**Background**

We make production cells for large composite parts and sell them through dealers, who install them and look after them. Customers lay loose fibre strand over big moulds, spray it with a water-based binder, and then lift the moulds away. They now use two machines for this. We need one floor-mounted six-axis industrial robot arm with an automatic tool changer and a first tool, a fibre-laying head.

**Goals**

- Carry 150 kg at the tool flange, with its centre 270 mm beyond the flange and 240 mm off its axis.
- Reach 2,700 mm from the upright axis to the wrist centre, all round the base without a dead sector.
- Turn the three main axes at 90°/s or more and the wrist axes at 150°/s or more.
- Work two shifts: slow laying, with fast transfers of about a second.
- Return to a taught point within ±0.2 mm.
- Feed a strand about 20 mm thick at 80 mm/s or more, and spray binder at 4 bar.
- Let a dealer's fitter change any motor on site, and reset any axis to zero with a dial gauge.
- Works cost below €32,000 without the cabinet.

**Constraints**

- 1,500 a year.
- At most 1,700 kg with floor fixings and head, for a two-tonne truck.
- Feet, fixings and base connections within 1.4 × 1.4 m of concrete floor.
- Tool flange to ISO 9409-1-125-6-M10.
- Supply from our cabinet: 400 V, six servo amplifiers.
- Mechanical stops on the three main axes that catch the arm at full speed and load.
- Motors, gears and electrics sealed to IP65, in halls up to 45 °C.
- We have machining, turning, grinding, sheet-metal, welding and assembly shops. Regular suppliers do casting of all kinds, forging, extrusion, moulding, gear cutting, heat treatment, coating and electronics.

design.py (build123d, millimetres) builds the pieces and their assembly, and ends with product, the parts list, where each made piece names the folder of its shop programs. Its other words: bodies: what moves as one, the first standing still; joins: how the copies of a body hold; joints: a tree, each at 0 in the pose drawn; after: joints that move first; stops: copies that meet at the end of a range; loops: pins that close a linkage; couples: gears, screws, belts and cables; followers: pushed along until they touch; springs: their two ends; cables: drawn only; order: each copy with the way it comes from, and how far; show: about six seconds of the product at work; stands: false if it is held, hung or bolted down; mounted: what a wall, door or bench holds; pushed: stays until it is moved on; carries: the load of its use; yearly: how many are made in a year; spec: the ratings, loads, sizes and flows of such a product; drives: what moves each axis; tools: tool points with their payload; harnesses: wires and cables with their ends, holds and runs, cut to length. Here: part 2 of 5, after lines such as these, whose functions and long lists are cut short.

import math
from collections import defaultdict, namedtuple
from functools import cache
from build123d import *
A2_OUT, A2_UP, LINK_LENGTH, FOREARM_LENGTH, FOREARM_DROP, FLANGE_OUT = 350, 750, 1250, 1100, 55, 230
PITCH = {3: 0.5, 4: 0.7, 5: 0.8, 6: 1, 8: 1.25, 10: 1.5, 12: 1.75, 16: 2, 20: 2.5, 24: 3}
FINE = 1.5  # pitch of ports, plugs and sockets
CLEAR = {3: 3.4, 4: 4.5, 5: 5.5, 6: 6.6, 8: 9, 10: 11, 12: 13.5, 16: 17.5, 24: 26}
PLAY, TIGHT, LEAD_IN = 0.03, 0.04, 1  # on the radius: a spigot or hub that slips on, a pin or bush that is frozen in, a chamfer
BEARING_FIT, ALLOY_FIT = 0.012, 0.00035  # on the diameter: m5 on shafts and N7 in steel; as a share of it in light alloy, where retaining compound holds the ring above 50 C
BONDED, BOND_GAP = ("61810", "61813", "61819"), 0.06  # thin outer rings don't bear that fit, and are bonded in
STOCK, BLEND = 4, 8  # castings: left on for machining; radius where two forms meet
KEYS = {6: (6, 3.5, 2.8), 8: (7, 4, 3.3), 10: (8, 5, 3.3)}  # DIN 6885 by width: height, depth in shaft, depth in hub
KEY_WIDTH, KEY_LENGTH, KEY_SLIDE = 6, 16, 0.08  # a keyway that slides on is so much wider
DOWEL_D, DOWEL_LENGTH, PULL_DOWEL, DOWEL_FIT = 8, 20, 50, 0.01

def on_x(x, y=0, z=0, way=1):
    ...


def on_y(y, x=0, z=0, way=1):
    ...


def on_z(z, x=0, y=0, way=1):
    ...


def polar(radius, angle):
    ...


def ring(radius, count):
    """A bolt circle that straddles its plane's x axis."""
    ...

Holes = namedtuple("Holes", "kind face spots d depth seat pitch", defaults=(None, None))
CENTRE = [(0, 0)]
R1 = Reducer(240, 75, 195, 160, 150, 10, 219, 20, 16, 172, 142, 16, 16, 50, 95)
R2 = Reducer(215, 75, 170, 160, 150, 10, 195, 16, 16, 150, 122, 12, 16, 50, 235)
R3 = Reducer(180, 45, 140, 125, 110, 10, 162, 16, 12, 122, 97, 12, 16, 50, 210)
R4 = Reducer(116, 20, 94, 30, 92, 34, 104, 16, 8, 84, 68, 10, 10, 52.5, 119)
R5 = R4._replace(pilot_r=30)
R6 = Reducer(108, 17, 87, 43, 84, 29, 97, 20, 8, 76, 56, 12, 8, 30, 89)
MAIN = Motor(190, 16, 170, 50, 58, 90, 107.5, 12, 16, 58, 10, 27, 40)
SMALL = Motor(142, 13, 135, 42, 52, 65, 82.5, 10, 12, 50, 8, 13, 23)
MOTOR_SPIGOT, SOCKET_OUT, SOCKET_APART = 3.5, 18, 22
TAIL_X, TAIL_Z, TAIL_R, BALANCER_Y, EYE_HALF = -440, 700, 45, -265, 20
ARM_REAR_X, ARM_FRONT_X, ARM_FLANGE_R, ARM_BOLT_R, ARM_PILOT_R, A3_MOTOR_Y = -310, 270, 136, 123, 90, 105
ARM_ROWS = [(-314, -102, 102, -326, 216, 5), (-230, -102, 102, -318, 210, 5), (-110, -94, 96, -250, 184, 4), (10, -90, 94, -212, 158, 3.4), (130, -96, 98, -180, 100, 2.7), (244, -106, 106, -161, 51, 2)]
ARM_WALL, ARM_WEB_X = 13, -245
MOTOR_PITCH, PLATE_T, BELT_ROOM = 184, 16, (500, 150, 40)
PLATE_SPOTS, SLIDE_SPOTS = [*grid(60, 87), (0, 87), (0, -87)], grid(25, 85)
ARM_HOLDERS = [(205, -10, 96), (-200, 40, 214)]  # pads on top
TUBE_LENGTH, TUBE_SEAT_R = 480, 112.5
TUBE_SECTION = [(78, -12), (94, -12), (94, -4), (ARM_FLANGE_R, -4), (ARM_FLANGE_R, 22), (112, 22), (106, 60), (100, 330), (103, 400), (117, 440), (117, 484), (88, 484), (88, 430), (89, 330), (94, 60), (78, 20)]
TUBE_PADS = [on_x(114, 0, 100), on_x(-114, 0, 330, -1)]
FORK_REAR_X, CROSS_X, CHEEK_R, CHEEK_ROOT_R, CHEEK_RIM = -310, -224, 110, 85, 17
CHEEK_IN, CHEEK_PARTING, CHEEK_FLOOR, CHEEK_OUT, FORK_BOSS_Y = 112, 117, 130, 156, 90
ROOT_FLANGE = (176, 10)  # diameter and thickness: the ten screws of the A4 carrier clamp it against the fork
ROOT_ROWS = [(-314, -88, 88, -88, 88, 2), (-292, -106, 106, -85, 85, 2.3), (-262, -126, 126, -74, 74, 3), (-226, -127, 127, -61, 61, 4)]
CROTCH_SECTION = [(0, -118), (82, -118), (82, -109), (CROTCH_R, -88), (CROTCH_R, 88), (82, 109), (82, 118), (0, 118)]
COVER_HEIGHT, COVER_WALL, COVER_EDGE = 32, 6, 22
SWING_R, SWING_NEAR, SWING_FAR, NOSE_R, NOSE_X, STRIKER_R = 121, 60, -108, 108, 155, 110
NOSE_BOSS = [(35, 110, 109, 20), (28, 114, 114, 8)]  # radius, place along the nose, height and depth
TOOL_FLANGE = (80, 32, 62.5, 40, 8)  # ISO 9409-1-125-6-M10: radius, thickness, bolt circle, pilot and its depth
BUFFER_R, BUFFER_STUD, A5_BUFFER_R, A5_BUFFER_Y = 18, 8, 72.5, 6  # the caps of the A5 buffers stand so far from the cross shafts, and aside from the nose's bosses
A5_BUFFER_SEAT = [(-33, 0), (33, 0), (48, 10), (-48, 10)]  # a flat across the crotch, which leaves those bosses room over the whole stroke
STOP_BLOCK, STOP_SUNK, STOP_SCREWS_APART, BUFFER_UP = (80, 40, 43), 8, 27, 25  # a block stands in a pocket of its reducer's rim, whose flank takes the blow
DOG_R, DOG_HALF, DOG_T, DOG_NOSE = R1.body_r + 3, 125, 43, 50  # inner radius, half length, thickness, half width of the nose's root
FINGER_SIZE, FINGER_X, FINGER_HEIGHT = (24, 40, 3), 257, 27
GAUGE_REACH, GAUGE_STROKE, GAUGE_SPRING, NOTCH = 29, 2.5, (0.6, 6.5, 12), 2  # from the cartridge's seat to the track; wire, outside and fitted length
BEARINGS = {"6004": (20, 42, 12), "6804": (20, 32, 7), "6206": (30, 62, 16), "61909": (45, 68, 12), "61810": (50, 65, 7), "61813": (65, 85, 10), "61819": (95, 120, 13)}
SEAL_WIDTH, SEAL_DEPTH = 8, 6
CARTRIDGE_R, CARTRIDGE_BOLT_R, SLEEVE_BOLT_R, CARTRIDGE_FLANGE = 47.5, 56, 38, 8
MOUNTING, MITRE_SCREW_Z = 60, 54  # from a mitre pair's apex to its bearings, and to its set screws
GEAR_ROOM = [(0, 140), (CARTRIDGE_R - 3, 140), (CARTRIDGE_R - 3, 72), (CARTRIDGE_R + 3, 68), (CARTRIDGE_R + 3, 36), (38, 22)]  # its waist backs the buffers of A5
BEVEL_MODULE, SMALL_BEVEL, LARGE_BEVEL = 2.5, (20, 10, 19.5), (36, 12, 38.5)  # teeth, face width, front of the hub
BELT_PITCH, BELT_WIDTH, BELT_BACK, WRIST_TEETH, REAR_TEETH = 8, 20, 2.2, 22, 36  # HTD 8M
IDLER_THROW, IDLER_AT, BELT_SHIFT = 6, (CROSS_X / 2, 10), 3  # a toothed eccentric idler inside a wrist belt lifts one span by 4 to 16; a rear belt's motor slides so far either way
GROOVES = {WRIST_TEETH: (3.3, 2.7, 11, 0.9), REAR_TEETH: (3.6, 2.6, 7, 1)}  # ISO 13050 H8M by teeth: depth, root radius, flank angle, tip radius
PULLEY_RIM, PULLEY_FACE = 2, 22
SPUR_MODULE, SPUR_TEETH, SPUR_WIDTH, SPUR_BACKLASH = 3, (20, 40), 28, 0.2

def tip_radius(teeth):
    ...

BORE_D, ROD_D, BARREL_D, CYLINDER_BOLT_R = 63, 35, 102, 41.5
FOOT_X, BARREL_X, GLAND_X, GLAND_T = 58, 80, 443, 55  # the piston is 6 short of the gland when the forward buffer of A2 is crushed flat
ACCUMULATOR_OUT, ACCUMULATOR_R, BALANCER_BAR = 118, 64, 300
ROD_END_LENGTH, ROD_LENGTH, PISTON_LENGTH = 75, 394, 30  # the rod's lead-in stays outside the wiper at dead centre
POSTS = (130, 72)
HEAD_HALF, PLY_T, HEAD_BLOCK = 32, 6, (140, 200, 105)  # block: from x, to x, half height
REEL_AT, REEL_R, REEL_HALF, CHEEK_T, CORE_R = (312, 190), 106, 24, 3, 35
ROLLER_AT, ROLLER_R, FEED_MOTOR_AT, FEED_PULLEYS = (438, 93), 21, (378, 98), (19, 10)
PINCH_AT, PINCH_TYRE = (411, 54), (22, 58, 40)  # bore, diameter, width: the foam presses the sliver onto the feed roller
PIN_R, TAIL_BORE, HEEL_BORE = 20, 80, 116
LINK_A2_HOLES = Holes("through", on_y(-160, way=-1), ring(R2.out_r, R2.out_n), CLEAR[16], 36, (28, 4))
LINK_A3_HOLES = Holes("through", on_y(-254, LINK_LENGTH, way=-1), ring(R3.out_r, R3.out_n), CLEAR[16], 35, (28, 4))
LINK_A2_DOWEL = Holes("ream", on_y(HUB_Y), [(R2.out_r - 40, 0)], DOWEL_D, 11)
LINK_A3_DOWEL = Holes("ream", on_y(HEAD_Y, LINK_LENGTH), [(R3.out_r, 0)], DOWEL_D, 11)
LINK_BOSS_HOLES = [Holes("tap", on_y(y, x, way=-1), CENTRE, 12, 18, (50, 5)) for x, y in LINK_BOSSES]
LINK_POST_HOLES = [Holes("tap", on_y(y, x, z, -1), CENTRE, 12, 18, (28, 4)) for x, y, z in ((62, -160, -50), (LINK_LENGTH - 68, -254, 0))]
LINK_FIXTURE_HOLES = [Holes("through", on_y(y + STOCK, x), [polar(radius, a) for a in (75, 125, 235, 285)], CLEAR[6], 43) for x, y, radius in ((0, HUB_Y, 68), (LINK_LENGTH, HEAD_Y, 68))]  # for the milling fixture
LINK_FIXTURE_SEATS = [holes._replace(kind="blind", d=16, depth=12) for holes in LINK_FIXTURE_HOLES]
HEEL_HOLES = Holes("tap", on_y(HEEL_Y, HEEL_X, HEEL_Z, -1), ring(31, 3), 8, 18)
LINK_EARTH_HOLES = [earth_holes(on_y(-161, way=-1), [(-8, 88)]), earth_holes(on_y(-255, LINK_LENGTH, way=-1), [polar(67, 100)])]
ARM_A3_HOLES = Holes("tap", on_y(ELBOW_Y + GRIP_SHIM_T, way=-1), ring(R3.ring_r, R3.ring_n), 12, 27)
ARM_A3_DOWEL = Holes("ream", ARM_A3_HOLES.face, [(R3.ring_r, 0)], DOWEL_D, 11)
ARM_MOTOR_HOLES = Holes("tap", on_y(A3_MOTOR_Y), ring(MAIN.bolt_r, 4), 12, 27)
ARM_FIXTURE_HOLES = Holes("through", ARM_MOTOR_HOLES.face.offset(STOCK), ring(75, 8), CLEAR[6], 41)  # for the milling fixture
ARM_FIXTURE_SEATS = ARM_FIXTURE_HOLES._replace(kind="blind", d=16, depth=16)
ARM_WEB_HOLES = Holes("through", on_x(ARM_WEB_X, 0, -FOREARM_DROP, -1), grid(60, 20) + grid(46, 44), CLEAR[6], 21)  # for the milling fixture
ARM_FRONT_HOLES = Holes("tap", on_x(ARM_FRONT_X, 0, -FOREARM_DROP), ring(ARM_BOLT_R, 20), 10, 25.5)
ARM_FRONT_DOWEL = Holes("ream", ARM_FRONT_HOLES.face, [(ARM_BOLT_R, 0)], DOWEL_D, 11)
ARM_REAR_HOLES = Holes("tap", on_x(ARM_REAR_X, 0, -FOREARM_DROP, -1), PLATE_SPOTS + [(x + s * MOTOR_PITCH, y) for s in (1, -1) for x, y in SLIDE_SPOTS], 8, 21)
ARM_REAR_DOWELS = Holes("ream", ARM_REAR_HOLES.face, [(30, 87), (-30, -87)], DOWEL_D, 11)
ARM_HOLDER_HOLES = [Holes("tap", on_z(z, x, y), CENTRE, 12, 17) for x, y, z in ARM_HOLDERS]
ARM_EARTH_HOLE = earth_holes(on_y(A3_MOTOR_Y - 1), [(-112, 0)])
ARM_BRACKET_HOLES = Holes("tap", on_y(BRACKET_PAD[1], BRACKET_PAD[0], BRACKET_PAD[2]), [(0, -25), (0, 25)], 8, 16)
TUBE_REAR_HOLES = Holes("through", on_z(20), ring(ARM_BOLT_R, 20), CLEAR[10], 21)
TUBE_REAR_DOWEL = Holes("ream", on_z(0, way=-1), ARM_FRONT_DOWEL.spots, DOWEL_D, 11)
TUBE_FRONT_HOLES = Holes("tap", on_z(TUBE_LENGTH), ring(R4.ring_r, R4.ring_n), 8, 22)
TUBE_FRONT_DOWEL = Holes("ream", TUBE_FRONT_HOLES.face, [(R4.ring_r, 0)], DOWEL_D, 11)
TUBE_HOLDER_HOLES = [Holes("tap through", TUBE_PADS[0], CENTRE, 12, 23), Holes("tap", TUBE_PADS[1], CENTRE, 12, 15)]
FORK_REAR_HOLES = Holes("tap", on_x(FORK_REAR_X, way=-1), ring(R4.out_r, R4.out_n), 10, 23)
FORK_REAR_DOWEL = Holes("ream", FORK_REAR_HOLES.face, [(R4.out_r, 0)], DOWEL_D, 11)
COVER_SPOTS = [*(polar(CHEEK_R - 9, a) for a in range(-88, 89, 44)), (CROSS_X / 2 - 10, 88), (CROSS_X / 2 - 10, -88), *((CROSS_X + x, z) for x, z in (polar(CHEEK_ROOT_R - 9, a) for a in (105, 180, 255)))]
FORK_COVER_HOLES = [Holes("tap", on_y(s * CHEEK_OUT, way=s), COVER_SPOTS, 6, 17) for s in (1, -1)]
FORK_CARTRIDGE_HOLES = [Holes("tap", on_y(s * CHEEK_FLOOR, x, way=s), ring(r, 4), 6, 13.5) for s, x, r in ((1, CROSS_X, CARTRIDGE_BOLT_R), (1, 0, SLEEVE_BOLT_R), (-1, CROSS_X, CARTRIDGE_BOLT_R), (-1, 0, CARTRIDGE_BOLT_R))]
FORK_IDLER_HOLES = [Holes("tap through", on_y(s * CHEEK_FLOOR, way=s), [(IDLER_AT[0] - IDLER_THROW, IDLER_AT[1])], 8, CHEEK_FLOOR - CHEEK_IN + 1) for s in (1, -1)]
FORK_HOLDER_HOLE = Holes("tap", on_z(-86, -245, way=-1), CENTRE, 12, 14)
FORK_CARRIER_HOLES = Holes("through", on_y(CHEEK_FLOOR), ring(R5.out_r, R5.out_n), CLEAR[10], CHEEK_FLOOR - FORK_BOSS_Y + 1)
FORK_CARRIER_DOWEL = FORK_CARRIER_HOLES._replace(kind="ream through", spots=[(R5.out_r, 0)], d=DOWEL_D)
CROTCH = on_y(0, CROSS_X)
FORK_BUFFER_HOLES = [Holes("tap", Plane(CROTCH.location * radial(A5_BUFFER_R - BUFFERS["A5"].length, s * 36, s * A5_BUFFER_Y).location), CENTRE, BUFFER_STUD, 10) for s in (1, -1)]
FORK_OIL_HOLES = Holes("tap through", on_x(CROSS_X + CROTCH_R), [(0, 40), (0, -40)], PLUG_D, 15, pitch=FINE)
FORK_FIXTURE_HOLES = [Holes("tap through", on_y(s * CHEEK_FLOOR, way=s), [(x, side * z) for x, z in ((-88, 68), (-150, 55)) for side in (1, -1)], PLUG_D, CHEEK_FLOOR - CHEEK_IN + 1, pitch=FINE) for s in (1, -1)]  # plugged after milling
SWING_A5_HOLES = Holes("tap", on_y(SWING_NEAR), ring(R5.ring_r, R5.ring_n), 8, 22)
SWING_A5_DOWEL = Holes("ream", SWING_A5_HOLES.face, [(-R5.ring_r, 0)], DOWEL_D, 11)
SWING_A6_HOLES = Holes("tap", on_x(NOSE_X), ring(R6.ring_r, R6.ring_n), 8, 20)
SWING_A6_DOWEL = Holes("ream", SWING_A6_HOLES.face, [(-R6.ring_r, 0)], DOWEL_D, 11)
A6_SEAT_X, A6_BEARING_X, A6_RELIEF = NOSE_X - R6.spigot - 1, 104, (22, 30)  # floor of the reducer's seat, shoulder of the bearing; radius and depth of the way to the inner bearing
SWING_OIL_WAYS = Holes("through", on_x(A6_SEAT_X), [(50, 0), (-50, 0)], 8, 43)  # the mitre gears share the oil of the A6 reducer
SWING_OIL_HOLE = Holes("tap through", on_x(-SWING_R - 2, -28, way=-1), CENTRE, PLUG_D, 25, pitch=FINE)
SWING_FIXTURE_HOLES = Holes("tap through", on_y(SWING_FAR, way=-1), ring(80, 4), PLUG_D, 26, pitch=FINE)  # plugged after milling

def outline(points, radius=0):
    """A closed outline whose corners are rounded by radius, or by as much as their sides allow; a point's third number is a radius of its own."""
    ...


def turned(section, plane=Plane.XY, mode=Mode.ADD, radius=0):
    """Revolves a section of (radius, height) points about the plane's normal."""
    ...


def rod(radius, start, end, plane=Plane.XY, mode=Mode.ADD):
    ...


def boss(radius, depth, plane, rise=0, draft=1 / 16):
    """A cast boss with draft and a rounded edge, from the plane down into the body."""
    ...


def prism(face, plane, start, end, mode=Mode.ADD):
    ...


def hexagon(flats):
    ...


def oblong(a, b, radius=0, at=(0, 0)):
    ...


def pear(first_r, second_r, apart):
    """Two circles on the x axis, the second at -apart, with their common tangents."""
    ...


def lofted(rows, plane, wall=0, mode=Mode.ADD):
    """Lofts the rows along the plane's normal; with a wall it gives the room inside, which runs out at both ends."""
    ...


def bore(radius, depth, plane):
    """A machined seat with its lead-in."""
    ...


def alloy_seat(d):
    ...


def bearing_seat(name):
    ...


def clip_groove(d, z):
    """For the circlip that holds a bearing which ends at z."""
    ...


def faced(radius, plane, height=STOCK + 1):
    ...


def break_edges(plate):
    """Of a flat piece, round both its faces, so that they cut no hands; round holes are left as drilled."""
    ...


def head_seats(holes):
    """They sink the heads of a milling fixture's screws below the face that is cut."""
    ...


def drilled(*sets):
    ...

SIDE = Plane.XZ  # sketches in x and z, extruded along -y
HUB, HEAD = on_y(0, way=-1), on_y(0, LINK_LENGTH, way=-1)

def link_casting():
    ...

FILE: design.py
def make_link_arm():
    with BuildPart() as link:
        add(link_casting())
        for dowel, radius in ((LINK_A2_DOWEL, 164), (LINK_A3_DOWEL, 135)):
            faced(radius, dowel.face)
            bore(R2.pilot_r, 12, dowel.face)
        faced(45, HEEL_HOLES.face, 20)
        bore(PIN_R, HEEL_BORE, HEEL_HOLES.face)
        drilled(LINK_A2_HOLES, LINK_A3_HOLES, LINK_A2_DOWEL, LINK_A3_DOWEL, HEEL_HOLES, *LINK_EARTH_HOLES, *LINK_BOSS_HOLES, *LINK_POST_HOLES, *LINK_FIXTURE_SEATS, *LINK_FIXTURE_HOLES)
    return link.part


SHAFT_LINE = on_x(0, 0, -FOREARM_DROP)


def arm_room():
    with BuildPart() as room:
        lofted(ARM_ROWS, Plane.YZ, ARM_WALL)
        split(bisect_by=on_x(ARM_WEB_X + 20), keep=Keep.TOP)
        turned([(0, 120), (196, 120), (184, 56), (0, 56)], HUB, Mode.SUBTRACT, 6)
        turned([(0, 120), (134, 120), (126, 70), (0, 70)], on_y(0), Mode.SUBTRACT, 6)
        for x, y, z in ARM_HOLDERS:
            rod(18, -32, 0, on_z(z, x, y), Mode.SUBTRACT)
        prism(oblong(40, 84, 12), ARM_BRACKET_HOLES.face, -24, 0, Mode.SUBTRACT)
        rod(ARM_PILOT_R - STOCK, 230, ARM_FRONT_X + 10, SHAFT_LINE)
        rod(38, ARM_WEB_X - 10, ARM_WEB_X + 30, SHAFT_LINE)
        prism(oblong(*BELT_ROOM), SHAFT_LINE, ARM_REAR_X - 10, ARM_WEB_X)
    return room.part


@cache
def arm_casting():
    with BuildPart() as casting:
        lofted(ARM_ROWS, Plane.YZ)
        turned([(0, 99), (182, 99), (185, 50), (150, -10), (0, -10)], HUB, radius=6)
        fillet(casting.edges(Select.NEW), BLEND)
        boss(128, 50, ARM_MOTOR_HOLES.face, STOCK)
        fillet(casting.edges(Select.NEW), BLEND)
        turned([(0, 222), (100, 222), (112, 236), (ARM_FLANGE_R, 238), (ARM_FLANGE_R, ARM_FRONT_X + STOCK), (0, ARM_FRONT_X + STOCK)], SHAFT_LINE, radius=3)
        for x, y, z in ARM_HOLDERS:
            boss(22, 45, on_z(z, x, y))
        prism(oblong(40, 84, 12), ARM_BRACKET_HOLES.face, -30, 3)
        add(arm_room(), mode=Mode.SUBTRACT)
        rod(R3.spigot_r - STOCK, 40, 110, HUB, Mode.SUBTRACT)
        rod(60, 40, 120, on_y(0), Mode.SUBTRACT)
    return casting.part


def make_arm_housing():
    with BuildPart() as arm:
        add(arm_casting())
        faced(186, ARM_A3_HOLES.face, 15)
        bore(R3.spigot_r, R3.spigot + 1, ARM_A3_HOLES.face)
        faced(134, ARM_MOTOR_HOLES.face)
        bore(MAIN.spigot_r, 5, ARM_MOTOR_HOLES.face)
        faced(48, ARM_BRACKET_HOLES.face)
        faced(ARM_FLANGE_R + 5, ARM_FRONT_HOLES.face)
        bore(ARM_PILOT_R, 10, ARM_FRONT_HOLES.face)
        faced(300, ARM_REAR_HOLES.face)
        bore(*bearing_seat("61813"), on_x(ARM_WEB_X, 0, -FOREARM_DROP, -1))
        drilled(ARM_A3_HOLES, ARM_A3_DOWEL, ARM_MOTOR_HOLES, ARM_FRONT_HOLES, ARM_FRONT_DOWEL, ARM_REAR_HOLES, ARM_REAR_DOWELS, ARM_BRACKET_HOLES, ARM_EARTH_HOLE, *ARM_HOLDER_HOLES, ARM_FIXTURE_SEATS, ARM_FIXTURE_HOLES, ARM_WEB_HOLES)
    return arm.part


@cache
def tube_casting():
    with BuildPart() as casting:
        turned(TUBE_SECTION, Plane.XY.rotated((0, 0, 90)), radius=3)
        for pad in TUBE_PADS:
            boss(20, 17, pad)
            fillet(casting.edges(Select.NEW), BLEND)
    return casting.part


def make_wrist_tube():
    spigot = ARM_PILOT_R - PLAY
    with BuildPart() as tube:
        add(tube_casting())
        turned([(0, -20), (150, -20), (150, 0), (spigot, 0), (spigot, -7), (spigot - LEAD_IN, -8), (0, -8)], mode=Mode.SUBTRACT)
        turned([(TUBE_SEAT_R, 20), (150, 20), (150, 28), (TUBE_SEAT_R, 28)], mode=Mode.SUBTRACT)  # seat of the washers
        faced(125, TUBE_FRONT_HOLES.face)
        bore(R4.spigot_r, R4.spigot + 1, TUBE_FRONT_HOLES.face)
        drilled(TUBE_REAR_HOLES, TUBE_REAR_DOWEL, TUBE_FRONT_HOLES, TUBE_FRONT_DOWEL, *TUBE_HOLDER_HOLES)
    return tube.part


def cheek(less=0):
    return pear(CHEEK_R - less, CHEEK_ROOT_R - less, -CROSS_X)


@cache
def fork_casting():
    with BuildPart() as casting:
        for side in (1, -1):
            extrude(on_y(side * CHEEK_IN, way=side) * cheek(-0.8), CHEEK_OUT + 3 - CHEEK_IN, taper=1)
        fillet([e for e in casting.edges() if abs(abs(e.center().Y) - CHEEK_IN) < 0.1], 4)
        lofted(ROOT_ROWS, Plane.YZ)
        fillet(casting.edges(Select.NEW), BLEND)
        turned(CROTCH_SECTION, CROTCH, radius=14)
        for seat in (holes.face for holes in FORK_BUFFER_HOLES):
            prism(outline(A5_BUFFER_SEAT), Plane((seat.origin.X, 0, seat.origin.Z), seat.y_dir, seat.x_dir), -30, 30, Mode.SUBTRACT)
        boss(102, 28, on_y(FORK_BOSS_Y, way=-1), 3)
        boss(15, 28, FORK_HOLDER_HOLE.face)
        prism(oblong(26, 16, 4), on_x(CHEEK_R, -CHEEK_IN - 9), -6, 6)  # pad for the zero mark
        for side in (1, -1):
            extrude(on_y(side * (CHEEK_OUT + 4), way=-side) * cheek(CHEEK_RIM + 2.5), CHEEK_OUT + 1 - CHEEK_FLOOR, taper=2, mode=Mode.SUBTRACT)
        turned([*GEAR_ROOM, *((r, -y) for r, y in GEAR_ROOM[::-1])], CROTCH, Mode.SUBTRACT)
        rod(CARTRIDGE_R - 3, FORK_REAR_X - 10, CROSS_X, on_x(0), Mode.SUBTRACT)
        for side, radius in ((-1, CARTRIDGE_R), (1, R5.pilot_r)):
            turned([(0, 80), (radius - 2.5, 80), (radius - 3.5, CHEEK_PARTING), (radius - 2.5, 140), (0, 140)], on_y(0, way=side), Mode.SUBTRACT)
    return casting.part


FORK_BORES = [(CARTRIDGE_R + PLAY, 62), (R5.pilot_r, 42), (CARTRIDGE_R + PLAY, 62), (CARTRIDGE_R + PLAY, 20)]  # radius and depth, in the order of FORK_CARTRIDGE_HOLES
FORK_REAR_BORE = 82


def make_fork():
    with BuildPart() as fork:
        add(fork_casting())
        for side in (1, -1):
            prism(cheek(-5), on_y(0, way=side), CHEEK_OUT, CHEEK_OUT + 5, Mode.SUBTRACT)
            prism(cheek(CHEEK_RIM), on_y(0, way=side), CHEEK_FLOOR, CHEEK_OUT, Mode.SUBTRACT)
        faced(108, on_y(FORK_BOSS_Y, way=-1))
        faced(110, FORK_REAR_HOLES.face)
        bore(CARTRIDGE_R, FORK_REAR_BORE, FORK_REAR_HOLES.face)
        for (radius, depth), holes in zip(FORK_BORES, FORK_CARTRIDGE_HOLES):
            bore(radius, depth, holes.face)
        drilled(FORK_REAR_HOLES, FORK_REAR_DOWEL, FORK_HOLDER_HOLE, FORK_CARRIER_HOLES, FORK_CARRIER_DOWEL, *FORK_COVER_HOLES, *FORK_CARTRIDGE_HOLES, *FORK_IDLER_HOLES, *FORK_BUFFER_HOLES,
                FORK_OIL_HOLES, *FORK_FIXTURE_HOLES, *map(head_seats, FORK_FIXTURE_HOLES))
    return fork.part


def striker_pads():
    """They meet the buffers of A5."""
    with BuildPart() as pads:
        prism(oblong(120, 116, 36, (NOSE_X + 8, 0)), Plane.XY, -SWING_R, SWING_R)
        rod(STRIKER_R, 0, NOSE_X + 3, on_x(0), Mode.INTERSECT)
    return pads.part


@cache
def swing_casting():
    with BuildPart() as casting:
        turned([(0, SWING_FAR - 3), (SWING_R - 6, SWING_FAR - 3), (SWING_R + 2, -30), (SWING_R - 2, SWING_NEAR + 3), (0, SWING_NEAR + 3)], on_y(0), radius=6)
        turned([(0, 20), (92, 20), (100, 105), (NOSE_R, 124), (NOSE_R, NOSE_X + 3), (0, NOSE_X + 3)], on_x(0), radius=5)
        fillet(casting.edges(Select.NEW), BLEND)
        add(striker_pads())
        for angle in (-22, 158):  # two plain bosses, each on a collar, with more draft than they lean
            for radius, x, top, depth in NOSE_BOSS:
                boss(radius, depth, Plane((x, 0, 0), (1, 0, 0), (0, *polar(1, 90 + angle))).offset(top), draft=0.45)
        for side in (1, -1):  # the collars end where the buffers come
            extrude(on_z(side * STRIKER_R, way=side) * oblong(140, 2 * BUFFER_R + 4, 0, (NOSE_X, -A5_BUFFER_Y)), 12, taper=-10, mode=Mode.SUBTRACT)
        rod(R5.flange_r, SWING_NEAR + 3, 130, on_y(0), Mode.SUBTRACT)
        turned([(0, -120), (54, -120), (54, -84), (98, -83), (100, 14), (88, 22), (88, 70), (0, 70)], on_y(0), Mode.SUBTRACT, 5)
        turned([(0, MOUNTING), (29, MOUNTING), (40, A6_BEARING_X), (0, A6_BEARING_X)], on_x(0), radius=3)  # boss of the bearing behind the last mitre gear
        turned([(0, 50), (18, 50), (18, A6_BEARING_X + 3), (28, A6_BEARING_X + 3), (28, 128), (R6.spigot_r - 3, 128), (R6.spigot_r - 3, 170), (0, 170)], on_x(0), Mode.SUBTRACT)
    return casting.part


SWING_FAR_SEAT = (bearing_seat("61819")[0], bearing_seat("61819")[1] + SEAL_WIDTH)
A6_INNER_SEAT, A6_CLIP_GROOVE = (bearing_seat("6004")[0], 15), clip_groove(62, A6_BEARING_X + BEARINGS["6206"][2])

def make_swing_housing():
    with BuildPart() as swing:
        add(swing_casting())
        faced(SWING_R + 1, SWING_A5_HOLES.face, 70)
        bore(R5.spigot_r, R5.spigot + 1, SWING_A5_HOLES.face)
        faced(170, on_y(SWING_FAR, way=-1), 10)
        bore(*SWING_FAR_SEAT, on_y(SWING_FAR, way=-1))
        faced(120, SWING_A6_HOLES.face)
        bore(R6.spigot_r, R6.spigot + 1, SWING_A6_HOLES.face)
        bore(bearing_seat("6206")[0], A6_SEAT_X - A6_BEARING_X, on_x(A6_SEAT_X))
        rod(-A6_CLIP_GROOVE[0] / 2, *A6_CLIP_GROOVE[1:], on_x(0), Mode.SUBTRACT)
        rod(A6_RELIEF[0], -A6_RELIEF[1], 0, on_x(A6_BEARING_X), Mode.SUBTRACT)
        bore(*A6_INNER_SEAT, on_x(A6_BEARING_X - A6_RELIEF[1]))
        drilled(SWING_A5_HOLES, SWING_A5_DOWEL, SWING_A6_HOLES, SWING_A6_DOWEL, SWING_OIL_WAYS, SWING_OIL_HOLE, SWING_FIXTURE_HOLES, head_seats(SWING_FIXTURE_HOLES))
    return swing.part


COVER_HOLES = Holes("through", on_z(20), COVER_SPOTS, CLEAR[6], 20, (13, 12))


def cover_form(less):
    with BuildPart() as form:
        extrude(Plane.XY.offset(-3) * cheek(less), COVER_HEIGHT + 3 - less, taper=3)
        fillet(form.edges().group_by(Axis.Z)[-1], COVER_EDGE - less)
        if less == COVER_WALL:
            for spot in COVER_SPOTS:  # bosses of the screws
                turned([(0, -3), (12, -3), (11, COVER_HEIGHT), (0, COVER_HEIGHT)], on_z(0, *spot), Mode.SUBTRACT)
    return form.part


@cache
def cover_casting():
    with BuildPart() as casting:
        add(cover_form(0))
        add(cover_form(COVER_WALL), mode=Mode.SUBTRACT)
    return casting.part


def make_cheek_cover():
    with BuildPart() as cover:
        add(cover_casting())
        faced(400, on_z(0, way=-1))
        drilled(COVER_HOLES)
    return cover.part


# ---- Turned pieces: from start along z, in steps of (diameter, end), outside and inside
# keys: their middles; threads: (diameter, shoulder, tip); grooves: (diameter, from, to); leads: (z, depth, length) of tapered edges. In a bore, diameter and depth are negative.
Round = namedtuple("Round", "start outer inner keys threads holes grooves leads", defaults=((),) * 6)
EDGE = 0.5


def contour(piece, side):
    """The points of a stepped face with its edges broken; side is 1 outside and -1 in the bore."""
    steps = piece.outer if side > 0 else piece.inner
    points, radii = [], [d / 2 for d, _ in steps]
    for k, (r, z0, z1) in enumerate(zip(radii, [piece.start, *(z for _, z in steps)], (z for _, z in steps))):
        for z, neighbour, inward in ((z0, k - 1, 1), (z1, k + 1, -1)):
            depth, length = next((lead[1:] for lead in piece.leads if lead[0] == z and lead[1] * side > 0), (side * EDGE, EDGE))
            exposed = not 0 <= neighbour < len(steps) or side * (r - radii[neighbour]) > EDGE
            points += [(r - depth, z), (r, z + inward * length)][::inward] if exposed else [(r, z)]
    return points


def diameter_at(piece, z):
    return next(d for d, end in piece.outer if z <= end)


def relief(thread):
    """The groove at a thread's shoulder: diameter, and from z to z."""
    d, shoulder, tip = thread
    return d - 1.5 * PITCH[d], shoulder, shoulder + math.copysign(math.ceil(1.6 * PITCH[d]), tip - shoulder)


def key_face(piece, z):
    return on_x(diameter_at(piece, z) / 2 - KEYS[KEY_WIDTH][1], 0, z)


def key_outline(width, length):
    with BuildSketch() as sketch:
        SlotOverall(length, width)
    return sketch.face()


def keyway(bore_d, width, start, end):
    reach = round(bore_d) / 2 + KEYS[round(width)][2]
    prism(oblong(reach, width, at=(reach / 2, 0)), Plane.XY, start, end, Mode.SUBTRACT)


def stepped(piece):
    end = piece.outer[-1][1]
    inside = contour(piece, -1) if piece.inner else [(0, piece.start), (0, end)]
    turned(contour(piece, 1) + inside[::-1])
    for d, z0, z1 in (*map(relief, piece.threads), *piece.grooves):
        mouth = diameter_at(piece, (z0 + z1) / 2) / 2 * (d > 0)
        turned([(abs(d) / 2, z0), (mouth, z0), (mouth, z1), (abs(d) / 2, z1)], mode=Mode.SUBTRACT)
    for z in piece.keys:
        prism(key_outline(KEY_WIDTH, KEY_LENGTH), key_face(piece, z), 0, KEYS[KEY_WIDTH][0], Mode.SUBTRACT)
    drilled(*piece.holes)


def round_piece(piece):
    with BuildPart() as part:
        stepped(piece)
    return part.part


def slip(d):
    return d - 2 * PLAY


def journal(d):
    return d + BEARING_FIT


def housing_seat(d):
    return d - BEARING_FIT


def over(d):
    """A bore that slips over a bought or ground shaft."""
    return d + 2 * PLAY


def set_screw_hole(outer_d, bore_d, z, d=5, angle=180):
    """Tapped through a hub's wall, at that angle from its keyway."""
    return Holes("tap through", Plane((*polar(outer_d / 2, angle), z), (0, 0, 1), (*polar(1, angle), 0)), CENTRE, d, (outer_d - bore_d) / 2 + 1)


SHAFT_SHOULDER = MOTOR_SPIGOT + 1
SEAT_IN, SEAT_OUT, PULLEY_Z = MOUNTING - CHEEK_FLOOR, -14, 16  # a cartridge's two bearings and its pulley, from the cheek's floor
PULLEY_LENGTH = PULLEY_RIM + PULLEY_FACE
SHAFT_END, PULLEY_KEY = PULLEY_Z + PULLEY_LENGTH, PULLEY_Z + PULLEY_LENGTH / 2
CARTRIDGE = Round(SEAT_IN, [(journal(2 * CARTRIDGE_R), 0), (124, CARTRIDGE_FLANGE)], [(alloy_seat(42), SEAT_IN + 12), (36, SEAT_OUT), (alloy_seat(42), CARTRIDGE_FLANGE)],
                  holes=[Holes("through", on_z(CARTRIDGE_FLANGE), ring(CARTRIDGE_BOLT_R, 4), CLEAR[6], 9)], grooves=[clip_groove(42, SEAT_OUT + 12)], leads=[(SEAT_IN, 1.5, 4)])
SLEEVE = Round(-47, [(slip(2 * R5.pilot_r), 0), (88, CARTRIDGE_FLANGE)], CARTRIDGE.inner[1:], holes=[Holes("through", on_z(CARTRIDGE_FLANGE), ring(SLEEVE_BOLT_R, 4), CLEAR[6], 9)], grooves=CARTRIDGE.grooves)
ROOT_S, ROOT_PILOT = CROSS_X - FORK_REAR_X + ROOT_FLANGE[1], 20  # from the cross shafts back to the face of the A4 carrier, and on into it
ROOT_END = ROOT_S + ROOT_PILOT
ROOT_SCREW_HOLES = Holes("through", on_z(ROOT_S), FORK_REAR_HOLES.spots, CLEAR[R4.out_m], ROOT_FLANGE[1])
ROOT_DOWEL_HOLE = ROOT_SCREW_HOLES._replace(kind="ream through", spots=FORK_REAR_DOWEL.spots, d=DOWEL_D)
ROOT_CARTRIDGE = Round(MOUNTING, [(slip(2 * CARTRIDGE_R), ROOT_S - ROOT_FLANGE[1]), (ROOT_FLANGE[0], ROOT_S), (slip(2 * R4.pilot_r), ROOT_END)], [(alloy_seat(68), MOUNTING + 12), (61, ROOT_S - 4), (alloy_seat(68), ROOT_END)],
                       holes=[ROOT_SCREW_HOLES, ROOT_DOWEL_HOLE], grooves=[clip_groove(68, ROOT_S + 8)])
QUILL = Round(LARGE_BEVEL[2], [(slip(45), MOUNTING - 2), (journal(45), MOUNTING + 12), (52, ROOT_S - 4), (journal(45), ROOT_END + 2), (43, 195), (slip(40), 240)], [(34.4, MOUNTING - 1), (housing_seat(32), MOUNTING + 7), (25, 226), (housing_seat(32), 240)],
              keys=(49, 213), leads=[(240, 2.5, 7)], holes=[Holes("through", on_x(-22.5, 0, MITRE_SCREW_Z, -1), CENTRE, CLEAR[5], 8)])  # the way to the inner mitre gear's set screw
# The rear bearing slips along the pinion shaft and is pressed on over its own width only; the front one is bonded on.
PINION_SHAFT = Round(SMALL_BEVEL[2], [(slip(20), MOUNTING - 2), (20 - PLAY, MOUNTING + 8), (19.8, 225), (journal(20), 233), (journal(24), 241), (slip(24), 285)], keys=(30, 262), leads=[(285, 3, 8)])
SMALL_CROSS_SHAFT = Round(SMALL_BEVEL[2] - CHEEK_FLOOR, [(slip(20), SEAT_IN - 2), (journal(20), SEAT_IN + 12), (26, SEAT_OUT), (journal(20), PULLEY_Z - 1), (slip(20), SHAFT_END)], keys=(42 - CHEEK_FLOOR, PULLEY_KEY))
LARGE_CROSS_SHAFT = SMALL_CROSS_SHAFT._replace(start=LARGE_BEVEL[2] - CHEEK_FLOOR, keys=(49 - CHEEK_FLOOR, PULLEY_KEY))
A5_INPUT_SHAFT = Round(-90, [(slip(20), -50), (26, SEAT_OUT), (journal(20), PULLEY_Z - 1), (slip(20), SHAFT_END)], keys=(-75, PULLEY_KEY))
A6_INPUT_SHAFT = Round(SMALL_BEVEL[2], [(slip(20), MOUNTING - 2), (journal(20), MOUNTING + 12), (26, A6_BEARING_X - 8), (36, A6_BEARING_X), (journal(30), A6_SEAT_X + 2.9), (slip(20), 165)], keys=(42, 148))
SHIM, QUILL_SHIM = Round(0, [(23.6, 2)], [(20.2, 2)]), Round(0, [(52, 2)], [(45.2, 2)])  # between a mitre gear and the inner ring that takes its thrust
FLANGE_R, FLANGE_T, FLANGE_BOLT_R, FLANGE_PILOT_R, FLANGE_PILOT = TOOL_FLANGE
FLANGE_TOOL_HOLES = Holes("tap", on_z(0), ring(FLANGE_BOLT_R, 6), 10, 18)
FLANGE_PIN_HOLE = Holes("ream", on_z(0), [(FLANGE_BOLT_R, 0)], 10, 11)
FLANGE_DOWEL = Holes("ream", on_z(-FLANGE_T, way=-1), [(R6.out_r, 0)], DOWEL_D, 11)
FLANGE_SCREW_HOLES = Holes("through", on_z(-10), ring(R6.out_r, R6.out_n), CLEAR[8], FLANGE_T - 9, (14.5, 10))
FLANGE = Round(-FLANGE_T, [(2 * FLANGE_R - 12, -22), (2 * FLANGE_R, 0)], [(2 * R6.pilot_r, -FLANGE_PILOT), (2 * FLANGE_PILOT_R, 0)], holes=[FLANGE_TOOL_HOLES, FLANGE_PIN_HOLE, FLANGE_SCREW_HOLES, FLANGE_DOWEL])
GAUGE_CARTRIDGE = Round(-12, [(12, 0), (16, 8), (13, 18)], [(4, 18)], threads=[(12, 0, -12)])
GAUGE_FLOOR, GAUGE_FLATS = 2, 14
GAUGE_ROOM = Holes("through", on_z(GAUGE_FLOOR), CENTRE, 4, 1, (7.5, 18 - GAUGE_FLOOR))
GAUGE_PIN = Round(1 - GAUGE_REACH, [(slip(4), 18)], grooves=[(3.2, z, z + 0.65) for z in (GAUGE_CARTRIDGE.start - 0.6, GAUGE_FLOOR + GAUGE_SPRING[2])], leads=[(1 - GAUGE_REACH, 1.5, 2.6)])
HUB_POST, HEAD_POST = (Round(-16, [(12, 0), (26, length)], threads=[(12, 0, -16)], holes=[Holes("tap", on_z(length), CENTRE, 12, 16)]) for length in POSTS)
TAIL_PIN = Round(2 - TAIL_BORE, [(2 * (PIN_R + TIGHT), 0), (slip(2 * PIN_R), 2 * EYE_HALF + 1)], holes=[Holes("tap", on_z(2 * EYE_HALF + 1), CENTRE, 12, 26)])
RETAINER = Round(0, [(64, 8)], [(CLEAR[12], 8)])
HEEL_PIN = Round(2 - HEEL_BORE, [(slip(2 * PIN_R), 0), (80, 10)], holes=[Holes("through", on_z(10), HEEL_HOLES.spots, CLEAR[8], 11)])
PISTON_ROD = Round(-26, [(24, 0), (slip(ROD_D), ROD_LENGTH), (24, ROD_LENGTH + 32)], threads=[(24, 0, -26), (24, ROD_LENGTH, ROD_LENGTH + 32)], leads=[(ROD_LENGTH, 1.5, 5)])
SEAL_GROOVE, GUIDE_GROOVE = (53, -13, -5), (60, -26.7, -17)  # the seal's to ISO 5597
PISTON = Round(-46, [(40, -PISTON_LENGTH), (BORE_D - 0.4, 0)], holes=[Holes("tap", on_z(0), CENTRE, 24, 30)], grooves=[SEAL_GROOVE, GUIDE_GROOVE])  # blind, so that no oil passes along the thread
HEAD_SPACER = Round(-HEAD_HALF, [(12, HEAD_HALF)], holes=[Holes("tap", on_z(s * HEAD_HALF, way=s), CENTRE, 5, 13) for s in (1, -1)])
REEL_CORE = Round(-HEAD_HALF + 0.5, [(24, -REEL_HALF), (2 * CORE_R, REEL_HALF), (24, HEAD_HALF - 0.5)], [(12.2, HEAD_HALF - 0.5)], holes=[Holes("tap", on_z(s * REEL_HALF, way=s), ring(24, 3), 4, 11) for s in (1, -1)])
FEED_ROLLER = Round(-HEAD_HALF + 1.3, [(2 * ROLLER_R, HEAD_HALF - 1.3)], [(8.1, HEAD_HALF - 1.3)], holes=[set_screw_hole(2 * ROLLER_R, 8, 24)])
PINCH_CORE = Round(-HEAD_HALF + 0.5, [(PINCH_TYRE[0] + 2, HEAD_HALF - 0.5)], REEL_CORE.inner)  # the foam is stretched over it
ROLLER_SHAFT = Round(-HEAD_HALF - PLY_T + 0.5, [(8, 72)])


def make_bearing_cartridge():
    return round_piece(CARTRIDGE)


def make_pilot_sleeve():
    return round_piece(SLEEVE)


def make_root_cartridge():
    return round_piece(ROOT_CARTRIDGE)


def make_a5_quill():
    return round_piece(QUILL)


def make_a6_pinion_shaft():
    return round_piece(PINION_SHAFT)


def make_a6_cross_shaft():
    return round_piece(SMALL_CROSS_SHAFT)


def make_a5_cross_shaft():
    return round_piece(LARGE_CROSS_SHAFT)


def make_a5_input_shaft():
    return round_piece(A5_INPUT_SHAFT)


def make_a6_input_shaft():
    return round_piece(A6_INPUT_SHAFT)


def make_bevel_shim():
    return round_piece(SHIM)


def make_quill_shim():
    return round_piece(QUILL_SHIM)


def make_tool_flange():
    return round_piece(FLANGE)


def make_gauge_cartridge():
    with BuildPart() as body:
        stepped(GAUGE_CARTRIDGE)
        prism(hexagon(GAUGE_FLATS), Plane.XY, -20, 20, Mode.INTERSECT)
        drilled(GAUGE_ROOM)
    return body.part


def make_gauge_pin():
    return round_piece(GAUGE_PIN)


def make_gauge_spring():
    wire, d, length = GAUGE_SPRING
    return sleeve(d - 2 * wire, d, length)


def make_hub_post():
    return round_piece(HUB_POST)


def make_head_post():
    return round_piece(HEAD_POST)


def make_tail_pin():
    return round_piece(TAIL_PIN)


def make_pin_retainer():
    return round_piece(RETAINER)


def make_heel_pin():
    return round_piece(HEEL_PIN)


def make_piston_rod():
    return round_piece(PISTON_ROD)


def make_piston():
    return round_piece(PISTON)


def make_head_spacer():
    return round_piece(HEAD_SPACER)


def make_reel_core():
    return round_piece(REEL_CORE)


def make_feed_roller():
    return round_piece(FEED_ROLLER)


def make_pinch_core():
    return round_piece(PINCH_CORE)


def make_roller_shaft():
    return round_piece(ROLLER_SHAFT)


# ---- The three nested drive tubes, along the arm's x
APEX_X = FOREARM_LENGTH + CROSS_X
MOTOR_X = ARM_REAR_X - PLATE_T
A5_BELT_X, A4_BELT_X = ARM_REAR_X + 4, ARM_REAR_X + 30  # where the pulleys' teeth begin
A4_TUBE = Round(A4_BELT_X + 8, [(65, ARM_WEB_X - 0.5), (journal(65), ARM_WEB_X + 10), (66, APEX_X - 188), (65, APEX_X - 153)], [(54, APEX_X - 153)], keys=(A4_BELT_X + 21, APEX_X - 168), leads=[(APEX_X - 153, 2, 5)])
A5_TUBE = Round(A5_BELT_X, [(journal(50), A4_BELT_X + 7), (51, APEX_X - 196)], [(39, APEX_X - 242), (40, APEX_X - 196)], keys=(A5_BELT_X + 12,), leads=[(APEX_X - 196, -1.5, 4)])
A6_TUBE = Round(MOTOR_X + SHAFT_SHOULDER, [(35, APEX_X - 242)], [(2 * SMALL.shaft_r, MOTOR_X + 52), (23, APEX_X - 287), (24, APEX_X - 242)], holes=[set_screw_hole(35, 2 * SMALL.shaft_r, MOTOR_X + 14)], leads=[(APEX_X - 242, -1.5, 4)])
A5_TUBE_KEYWAYS = [(40, KEY_WIDTH + KEY_SLIDE, APEX_X - 226, APEX_X - 196)]
A6_TUBE_KEYWAYS = [(24, SMALL.key, A6_TUBE.start, A6_TUBE.start + 36), (24, KEY_WIDTH + KEY_SLIDE, APEX_X - 274, APEX_X - 242)]


def tube_taper(piece):
    """The lead-in at a tube's front end, as (radius, z) from its tip to where it leaves the tube as bought."""
    (end, depth, length), = piece.leads
    (stock_d, _), (d, _) = (piece.outer if depth > 0 else piece.inner)[-2:]
    return [(d / 2 - depth, end), (stock_d / 2, end - length * (1 + (stock_d - d) / 2 / depth))]


def drive_tube(piece, keyways=()):
    (_, tip), (root, _) = taper = tube_taper(piece)
    with BuildPart() as tube:
        for steps, mode in ((piece.outer, Mode.ADD), (piece.inner, Mode.SUBTRACT)):
            for start, (d, end) in zip([piece.start, *(z for _, z in steps)], steps):
                rod(d / 2, start, end, mode=mode)
        turned([*taper, (root, tip)], mode=Mode.SUBTRACT)
        for z in piece.keys:
            prism(key_outline(KEY_WIDTH, KEY_LENGTH), key_face(piece, z), 0, KEYS[KEY_WIDTH][0], Mode.SUBTRACT)
        for way in keyways:
            keyway(*way)
        drilled(*piece.holes)
    return tube.part


def make_a4_drive_tube():
    return drive_tube(A4_TUBE)


def make_a5_drive_tube():
    return drive_tube(A5_TUBE, A5_TUBE_KEYWAYS)


def make_a6_drive_tube():
    return drive_tube(A6_TUBE, A6_TUBE_KEYWAYS)


# ---- Toothed pulleys with one rim at z = 0; a pair has its rims on opposite sides
Pulley = namedtuple("Pulley", "teeth bore key hub_d hub")
WRIST_PULLEY = Pulley(WRIST_TEETH, 20, KEY_WIDTH, 0, 0)
A5_TUBE_PULLEY = Pulley(REAR_TEETH, over(50), KEY_WIDTH, 0, 0)
A4_TUBE_PULLEY = Pulley(REAR_TEETH, 65 + BOND_GAP, KEY_WIDTH, 80, 10)
A5_MOTOR_PULLEY, A4_MOTOR_PULLEY = (Pulley(REAR_TEETH, over(2 * SMALL.shaft_r), SMALL.key, 50, x - PULLEY_RIM - MOTOR_X - SHAFT_SHOULDER) for x in (A5_BELT_X, A4_BELT_X))


def pulley_blank(p):
    d = 2 * tip_radius(p.teeth)
    return Round(-p.hub, [(p.hub_d, 0)] * bool(p.hub) + [(round(d) + 7, PULLEY_RIM), (d, PULLEY_LENGTH)], [(p.bore, PULLEY_LENGTH)])


def pulley_screw(p):
    return set_screw_hole(p.hub_d, p.bore, -p.hub / 2) if p.hub else set_screw_hole(2 * tip_radius(p.teeth), p.bore, PULLEY_LENGTH / 2)


def groove_side(teeth):
    """One side of a groove on the +x axis: its bottom, and the ends of its root arc, its flank and its tip arc."""
    depth, root_r, angle, tip_r = GROOVES[teeth]
    tip, along, across = tip_radius(teeth), Vector(*polar(1, angle)), Vector(*polar(1, angle + 90))
    low = Vector(tip - depth + root_r, 0) + across * root_r
    beside = low + across * tip_r
    flank = along * (math.sqrt((tip - tip_r) ** 2 - beside.dot(across) ** 2) - beside.dot(along))
    return [Vector(tip - depth, 0), low, low + flank, (beside + flank).normalized() * tip]


def groove_outline(teeth):
    bottom, low, high, tip = groove_side(teeth)
    with BuildSketch() as sketch:
        with BuildLine():
            flank = Line(low, high)
            TangentArc(high, tip, tangent=flank % 1)
            Polyline(tip, tip + (2, 0), (tip.X + 4, 0))
            mirror(about=Plane.XZ)
            ThreePointArc(low, bottom, (low.X, -low.Y))
        make_face()
    return sketch.face()


def belt_grooves(teeth, start, length):
    groove = Plane.XY.offset(start) * groove_outline(teeth)
    extrude([groove.rotate(Axis.Z, k * 360 / teeth) for k in range(teeth)], length, dir=(0, 0, 1), mode=Mode.SUBTRACT)


def pulley(p):
    with BuildPart() as wheel:
        stepped(pulley_blank(p))
        belt_grooves(p.teeth, PULLEY_RIM, PULLEY_FACE)
        keyway(p.bore, p.key, -p.hub, PULLEY_LENGTH)
        drilled(pulley_screw(p))
    return wheel.part


def make_wrist_pulley():
    return pulley(WRIST_PULLEY)


def make_a4_tube_pulley():
    return pulley(A4_TUBE_PULLEY)


def make_a5_tube_pulley():
    return pulley(A5_TUBE_PULLEY)


def make_a4_motor_pulley():
    return pulley(A4_MOTOR_PULLEY)


def make_a5_motor_pulley():
    return pulley(A5_MOTOR_PULLEY)


# ---- Input gear stage of A1
A1_PINION = Round(SHAFT_SHOULDER, [(48, 28), (SPUR_MODULE * (SPUR_TEETH[0] + 2), 28 + SPUR_WIDTH)], [(over(2 * MAIN.shaft_r), 28 + SPUR_WIDTH)], holes=[set_screw_hole(48, 2 * MAIN.shaft_r, 16)])
A1_WHEEL = Round(-15 - SPUR_WIDTH, [(SPUR_MODULE * (SPUR_TEETH[1] + 2), -15)], [(over(2 * MAIN.shaft_r), -15)])
CIRCLIP = (30.3, 38, 1.5)  # DIN 471 for a shaft of 32: groove, outside, thickness


def tooth_gap(module, teeth, backlash):
    """The room between two 20 degree involute teeth, on the +x axis."""
    pitch_r = module * teeth / 2
    base_r, root_r, top_r = pitch_r * math.cos(math.radians(20)), pitch_r - 1.25 * module, pitch_r + 1.1 * module
    involute = lambda r: math.tan(a := math.acos(min(base_r / r, 1))) - a
    half = lambda r: math.degrees(math.pi / 2 / teeth + backlash / 2 / pitch_r + involute(r) - involute(pitch_r))
    low = max(base_r, root_r + 0.1)
    flank = [polar(r, half(r)) for r in (low + (top_r - low) * k / 4 for k in range(5))]
    other, root = [(x, -y) for x, y in flank], polar(root_r, half(low))
    with BuildSketch() as sketch:
        with BuildLine():
            Spline(*flank)
            Spline(*other)
            Line(flank[-1], other[-1])
            Polyline(flank[0], root, (root[0], -root[1]), other[0])
        make_face()
        Polygon(other[-1], (top_r + module, 0), flank[-1], align=None)
    return sketch.face()


def spur_gear(blank, teeth):
    end = blank.outer[-1][1]
    with BuildPart() as gear:
        stepped(blank)
        gap = Plane.XY.offset(end) * tooth_gap(SPUR_MODULE, teeth, SPUR_BACKLASH)
        extrude([gap.rotate(Axis.Z, (k + 0.5) * 360 / teeth) for k in range(teeth)], SPUR_WIDTH, dir=(0, 0, -1), mode=Mode.SUBTRACT)
        keyway(2 * MAIN.shaft_r, MAIN.key, blank.start, end)
    return gear.part


def make_a1_pinion():
    return spur_gear(A1_PINION, SPUR_TEETH[0])


def make_a1_wheel():
    return spur_gear(A1_WHEEL, SPUR_TEETH[1])


# ---- Motor plate: z = 0 on the arm's rear face
MOTOR_SPOTS = {"A4": MOTOR_PITCH, "A5": -MOTOR_PITCH, "A6": 0}
PLATE_SIZE, SLIDE_SIZE, SLIDE_T = (540, 200, 56), (148, 200), 12
PLATE_LAND, PLATE_STEP = PLATE_T - SLIDE_T, MOTOR_PITCH - SLIDE_SIZE[0] / 2 - BELT_SHIFT - 1  # a bar between step and slide tensions the belt
PULLEY_WINDOW, BELT_WINDOW, BELT_WINDOW_X = (132, 132, 11), (20, 112, 9), 89  # through a belt's window it is led onto its pulley and plucked
BELT_COVER, BELT_COVER_T, BELT_COVER_SPOTS = (32, 176, 6), 2, [(0, 80), (0, -80)]
PLATE_SCREW_HOLES = Holes("through", on_z(PLATE_T), ARM_REAR_HOLES.spots, CLEAR[8], PLATE_T)
PLATE_MOTOR_HOLES, SLIDE_MOTOR_HOLES = (Holes("tap through", on_z(t), ring(SMALL.bolt_r, 4), 10, t) for t in (PLATE_T, SLIDE_T))
PLATE_COVER_HOLES = Holes("tap through", on_z(PLATE_T), [(s * BELT_WINDOW_X, y) for s in (1, -1) for _, y in BELT_COVER_SPOTS], 5, PLATE_T)
PLATE_DOWELS = Holes("ream through", on_z(PLATE_T), ARM_REAR_DOWELS.spots, DOWEL_D, PLATE_T)


def plate_outline():
    with BuildSketch() as sketch:
        add(oblong(*PLATE_SIZE))
        for window, x in ((PULLEY_WINDOW, MOTOR_PITCH), (BELT_WINDOW, BELT_WINDOW_X)):
            with Locations((x, 0), (-x, 0)):
                RectangleRounded(*window, mode=Mode.SUBTRACT)
    return sketch.face()


def make_motor_plate():
    length, width, _ = PLATE_SIZE
    with BuildPart() as plate:
        extrude(plate_outline(), PLATE_T)
        break_edges(plate)
        bore(SMALL.spigot_r, PLATE_T, on_z(PLATE_T))
        for side in (1, -1):
            prism(oblong(length, width, at=(side * (PLATE_STEP + length / 2), 0)), Plane.XY, PLATE_LAND, PLATE_T, Mode.SUBTRACT)
        drilled(PLATE_SCREW_HOLES, PLATE_MOTOR_HOLES, PLATE_COVER_HOLES, PLATE_DOWELS)
    return plate.part


def slide_outline():
    with BuildSketch() as sketch:
        Rectangle(*SLIDE_SIZE)
        for end, radius in ((0, 6), (-1, 44)):
            fillet(sketch.vertices().group_by(Axis.X)[end], radius)
        Circle(SMALL.spigot_r + 0.1, mode=Mode.SUBTRACT)
        with Locations(*SLIDE_SPOTS):
            SlotCenterToCenter(2 * BELT_SHIFT, CLEAR[8], mode=Mode.SUBTRACT)
    return sketch.face()


def make_motor_slide():
    with BuildPart() as slide:
        extrude(slide_outline(), SLIDE_T)
        break_edges(slide)
        drilled(SLIDE_MOTOR_HOLES)
    return slide.part


def belt_cover_outline():
    return pierced(oblong(*BELT_COVER), (CLEAR[5], BELT_COVER_SPOTS))


def make_belt_cover():
    with BuildPart() as cover:
        extrude(belt_cover_outline(), BELT_COVER_T)
        break_edges(cover)
    return cover.part


# ---- Counterbalance
BARREL_HOLES = [Holes("tap", face, ring(CYLINDER_BOLT_R, 4), 10, 22) for face in (on_x(BARREL_X, way=-1), on_x(GLAND_X))]
FOOT_HOLES = Holes("through", on_x(FOOT_X, way=-1), ring(CYLINDER_BOLT_R, 4), CLEAR[10], BARREL_X - FOOT_X, (18, 3))
FOOT_VENT = Holes("through", on_x(BARREL_X), [(0, 26)], 4, BARREL_X - FOOT_X + 2)
FOOT_POCKET, BARREL_LEAD = (21, 15), (2, 30)  # radius and depth of the room for the piston's boss; depth and angle of the taper by which the piston's seal enters
EYE_R, BUSH_R = 42, 23
FOOT_NIPPLE = Holes("tap through", on_x(-EYE_R, way=-1), CENTRE, 6, EYE_R - BUSH_R + 1)
GLAND_HALF, GLAND_REACH = 50, ACCUMULATOR_OUT + 27  # one accumulator hangs under the barrel and one beside it, clear of the link arm when that leans back
GLAND_HOLES = Holes("through", on_x(GLAND_X + GLAND_T), ring(CYLINDER_BOLT_R, 4), CLEAR[10], GLAND_T)
GLAND_PORTS = Holes("tap", on_x(GLAND_X, way=-1), [(-ACCUMULATOR_OUT, 0), (0, -ACCUMULATOR_OUT)], 16, 17, pitch=FINE)
GLAND_FIXTURE_HOLES = [Holes("through", face, [(z, side * y) for z, y in ((-70, 70), (32, 85), (-85, -32))], CLEAR[6], GLAND_T / 2) for face, side in ((GLAND_HOLES.face, 1), (GLAND_PORTS.face, -1))]
GLAND_ROOM, GLAND_SEAL, ROD_SEAL, ROD_WIPER, ROD_GUIDE_R = (26, 24), (33.5, 1.6), (23.5, 34), (22.5, 7), 19.5  # radius and depth: oil room, and the seats of O-ring, rod seal and wiper
OIL_WAY_X, OIL_WAY_D = GLAND_X + 18, 9
PORT_SEAT = (22, 2)  # spot face of a sealing ring, to ISO 9974-1 for M12 x 1.5
GLAND_ENDS = [Holes("tap", face.offset(-PORT_SEAT[1]), CENTRE, 12, 15, PORT_SEAT, FINE) for face in (on_z(GLAND_HALF, OIL_WAY_X), on_z(-GLAND_REACH, OIL_WAY_X, way=-1), on_y(-GLAND_REACH, OIL_WAY_X, way=-1))]
GLAND_WAYS = [Holes("through", end.face, CENTRE, OIL_WAY_D, end.face.origin.dot(end.face.z_dir) - 22) for end in GLAND_ENDS]


def make_balancer_barrel():
    r, (lead, angle) = BORE_D / 2, BARREL_LEAD
    with BuildPart() as barrel:
        rod(BARREL_D / 2, BARREL_X, GLAND_X, on_x(0))
        turned([(0, BARREL_X), (r + lead, BARREL_X), (r, BARREL_X + lead / math.tan(math.radians(angle))), (r, GLAND_X - EDGE), (r + EDGE, GLAND_X), (0, GLAND_X)], on_x(0), Mode.SUBTRACT)
        drilled(*BARREL_HOLES)
    return barrel.part


def eye_outline():
    with BuildSketch() as sketch:
        Circle(EYE_R)
        Rectangle(FOOT_X, 2 * EYE_R, align=(Align.MIN, Align.CENTER))
    return sketch.face()


@cache
def foot_casting():
    with BuildPart() as casting:
        prism(oblong(2 * EYE_R + 14, 2 * EYE_R + 6, 12), on_x(0), FOOT_X - 2, BARREL_X + 3)
        prism(eye_outline(), SIDE, 5 - EYE_HALF, EYE_HALF - 5)
        fillet([e for e in casting.edges().filter_by(Axis.Z) if abs(e.center().X - FOOT_X + 2) < 0.1 and abs(e.center().Y) < EYE_HALF], 4)
        turned([(0, -EYE_HALF - 3), (33, -EYE_HALF - 3), (36, 0), (33, EYE_HALF + 3), (0, EYE_HALF + 3)], on_y(0), radius=2)
    return casting.part


def make_balancer_foot():
    with BuildPart() as foot:
        add(foot_casting())
        faced(70, on_x(BARREL_X))
        for side in (1, -1):
            faced(EYE_R, on_y(side * EYE_HALF, way=side))
        bore(BUSH_R, 2 * EYE_HALF, on_y(EYE_HALF))
        rod(FOOT_POCKET[0], -FOOT_POCKET[1], 0, on_x(BARREL_X), Mode.SUBTRACT)
        drilled(FOOT_HOLES, FOOT_VENT, FOOT_NIPPLE)
    return foot.part


def gland_outline():
    half, reach = GLAND_HALF, GLAND_REACH
    return outline([(half, -half), (half, reach), (-30, reach), (-reach, 30), (-reach, -half)], 20)


def make_balancer_gland():
    with BuildPart() as gland:
        prism(gland_outline(), on_x(GLAND_X), 0, GLAND_T)
        for radius, depth in (GLAND_SEAL, GLAND_ROOM, ROD_SEAL, (ROD_GUIDE_R, GLAND_T)):
            rod(radius, 0, depth, on_x(GLAND_X), Mode.SUBTRACT)
        rod(ROD_WIPER[0], -ROD_WIPER[1], 0, GLAND_HOLES.face, Mode.SUBTRACT)
        drilled(GLAND_HOLES, GLAND_PORTS, *GLAND_ENDS, *GLAND_WAYS, *GLAND_FIXTURE_HOLES, *map(head_seats, GLAND_FIXTURE_HOLES))
    return gland.part


# ---- End stops: z = 0 on the floor of the pocket, x round the reducer
STOP_SPOTS = [(s * STOP_SCREWS_APART / 2, 0) for s in (1, -1)]
BLOCK_HOLES = Holes("through", on_z(STOP_BLOCK[2] - 16), STOP_SPOTS, CLEAR[16], STOP_BLOCK[2] - 16, (25, 16))
DOG_HOLES = Holes("through", on_z(DOG_T - 18), [(x, y) for x, y in ring(R1.ring_r, R1.ring_n) if x > 0 and abs(y) < DOG_HALF], CLEAR[16], DOG_T - 18, (26, 18))
BLOCK_BUFFER_HOLES = [Holes("tap", on_x(s * STOP_BLOCK[0] / 2, 0, BUFFER_UP, s), CENTRE, BUFFER_STUD, 10) for s in (1, -1)]


def block_outline():
    return oblong(*STOP_BLOCK[:2], 2)


def dog_outline():
    """About the axis of A1, with its nose along x."""
    tip, half = FINGER_X + FINGER_SIZE[0] / 2, FINGER_SIZE[1] / 2 + FINGER_SIZE[2]
    with BuildSketch() as sketch:
        Circle(R1.flange_r)
        Polygon((R1.flange_r - 10, -DOG_NOSE), (tip, -half), (tip, half), (R1.flange_r - 10, DOG_NOSE), align=None)
        fillet([v for v in sketch.vertices() if half < abs(v.Y) < DOG_NOSE], 20)
        Circle(DOG_R, mode=Mode.SUBTRACT)
        Rectangle(2 * tip, 2 * DOG_HALF, align=(Align.MIN, Align.CENTER), mode=Mode.INTERSECT)
        fillet([v for v in sketch.vertices() if abs(v.Y) > DOG_HALF - 1 or v.X > tip - 1], FINGER_SIZE[2])
    return sketch.face()


def finger_outline():
    return oblong(*FINGER_SIZE, (FINGER_X, 0))


def make_stop_block():
    with BuildPart() as block:
        extrude(block_outline(), STOP_BLOCK[2])
        drilled(BLOCK_HOLES, *BLOCK_BUFFER_HOLES)
    return block.part


def make_stop_dog():
    with BuildPart() as dog:
        prism(dog_outline(), Plane.XY, 0, DOG_T)
        prism(finger_outline(), Plane.XY, DOG_T, DOG_T + FINGER_HEIGHT)
        drilled(DOG_HOLES)
    return dog.part
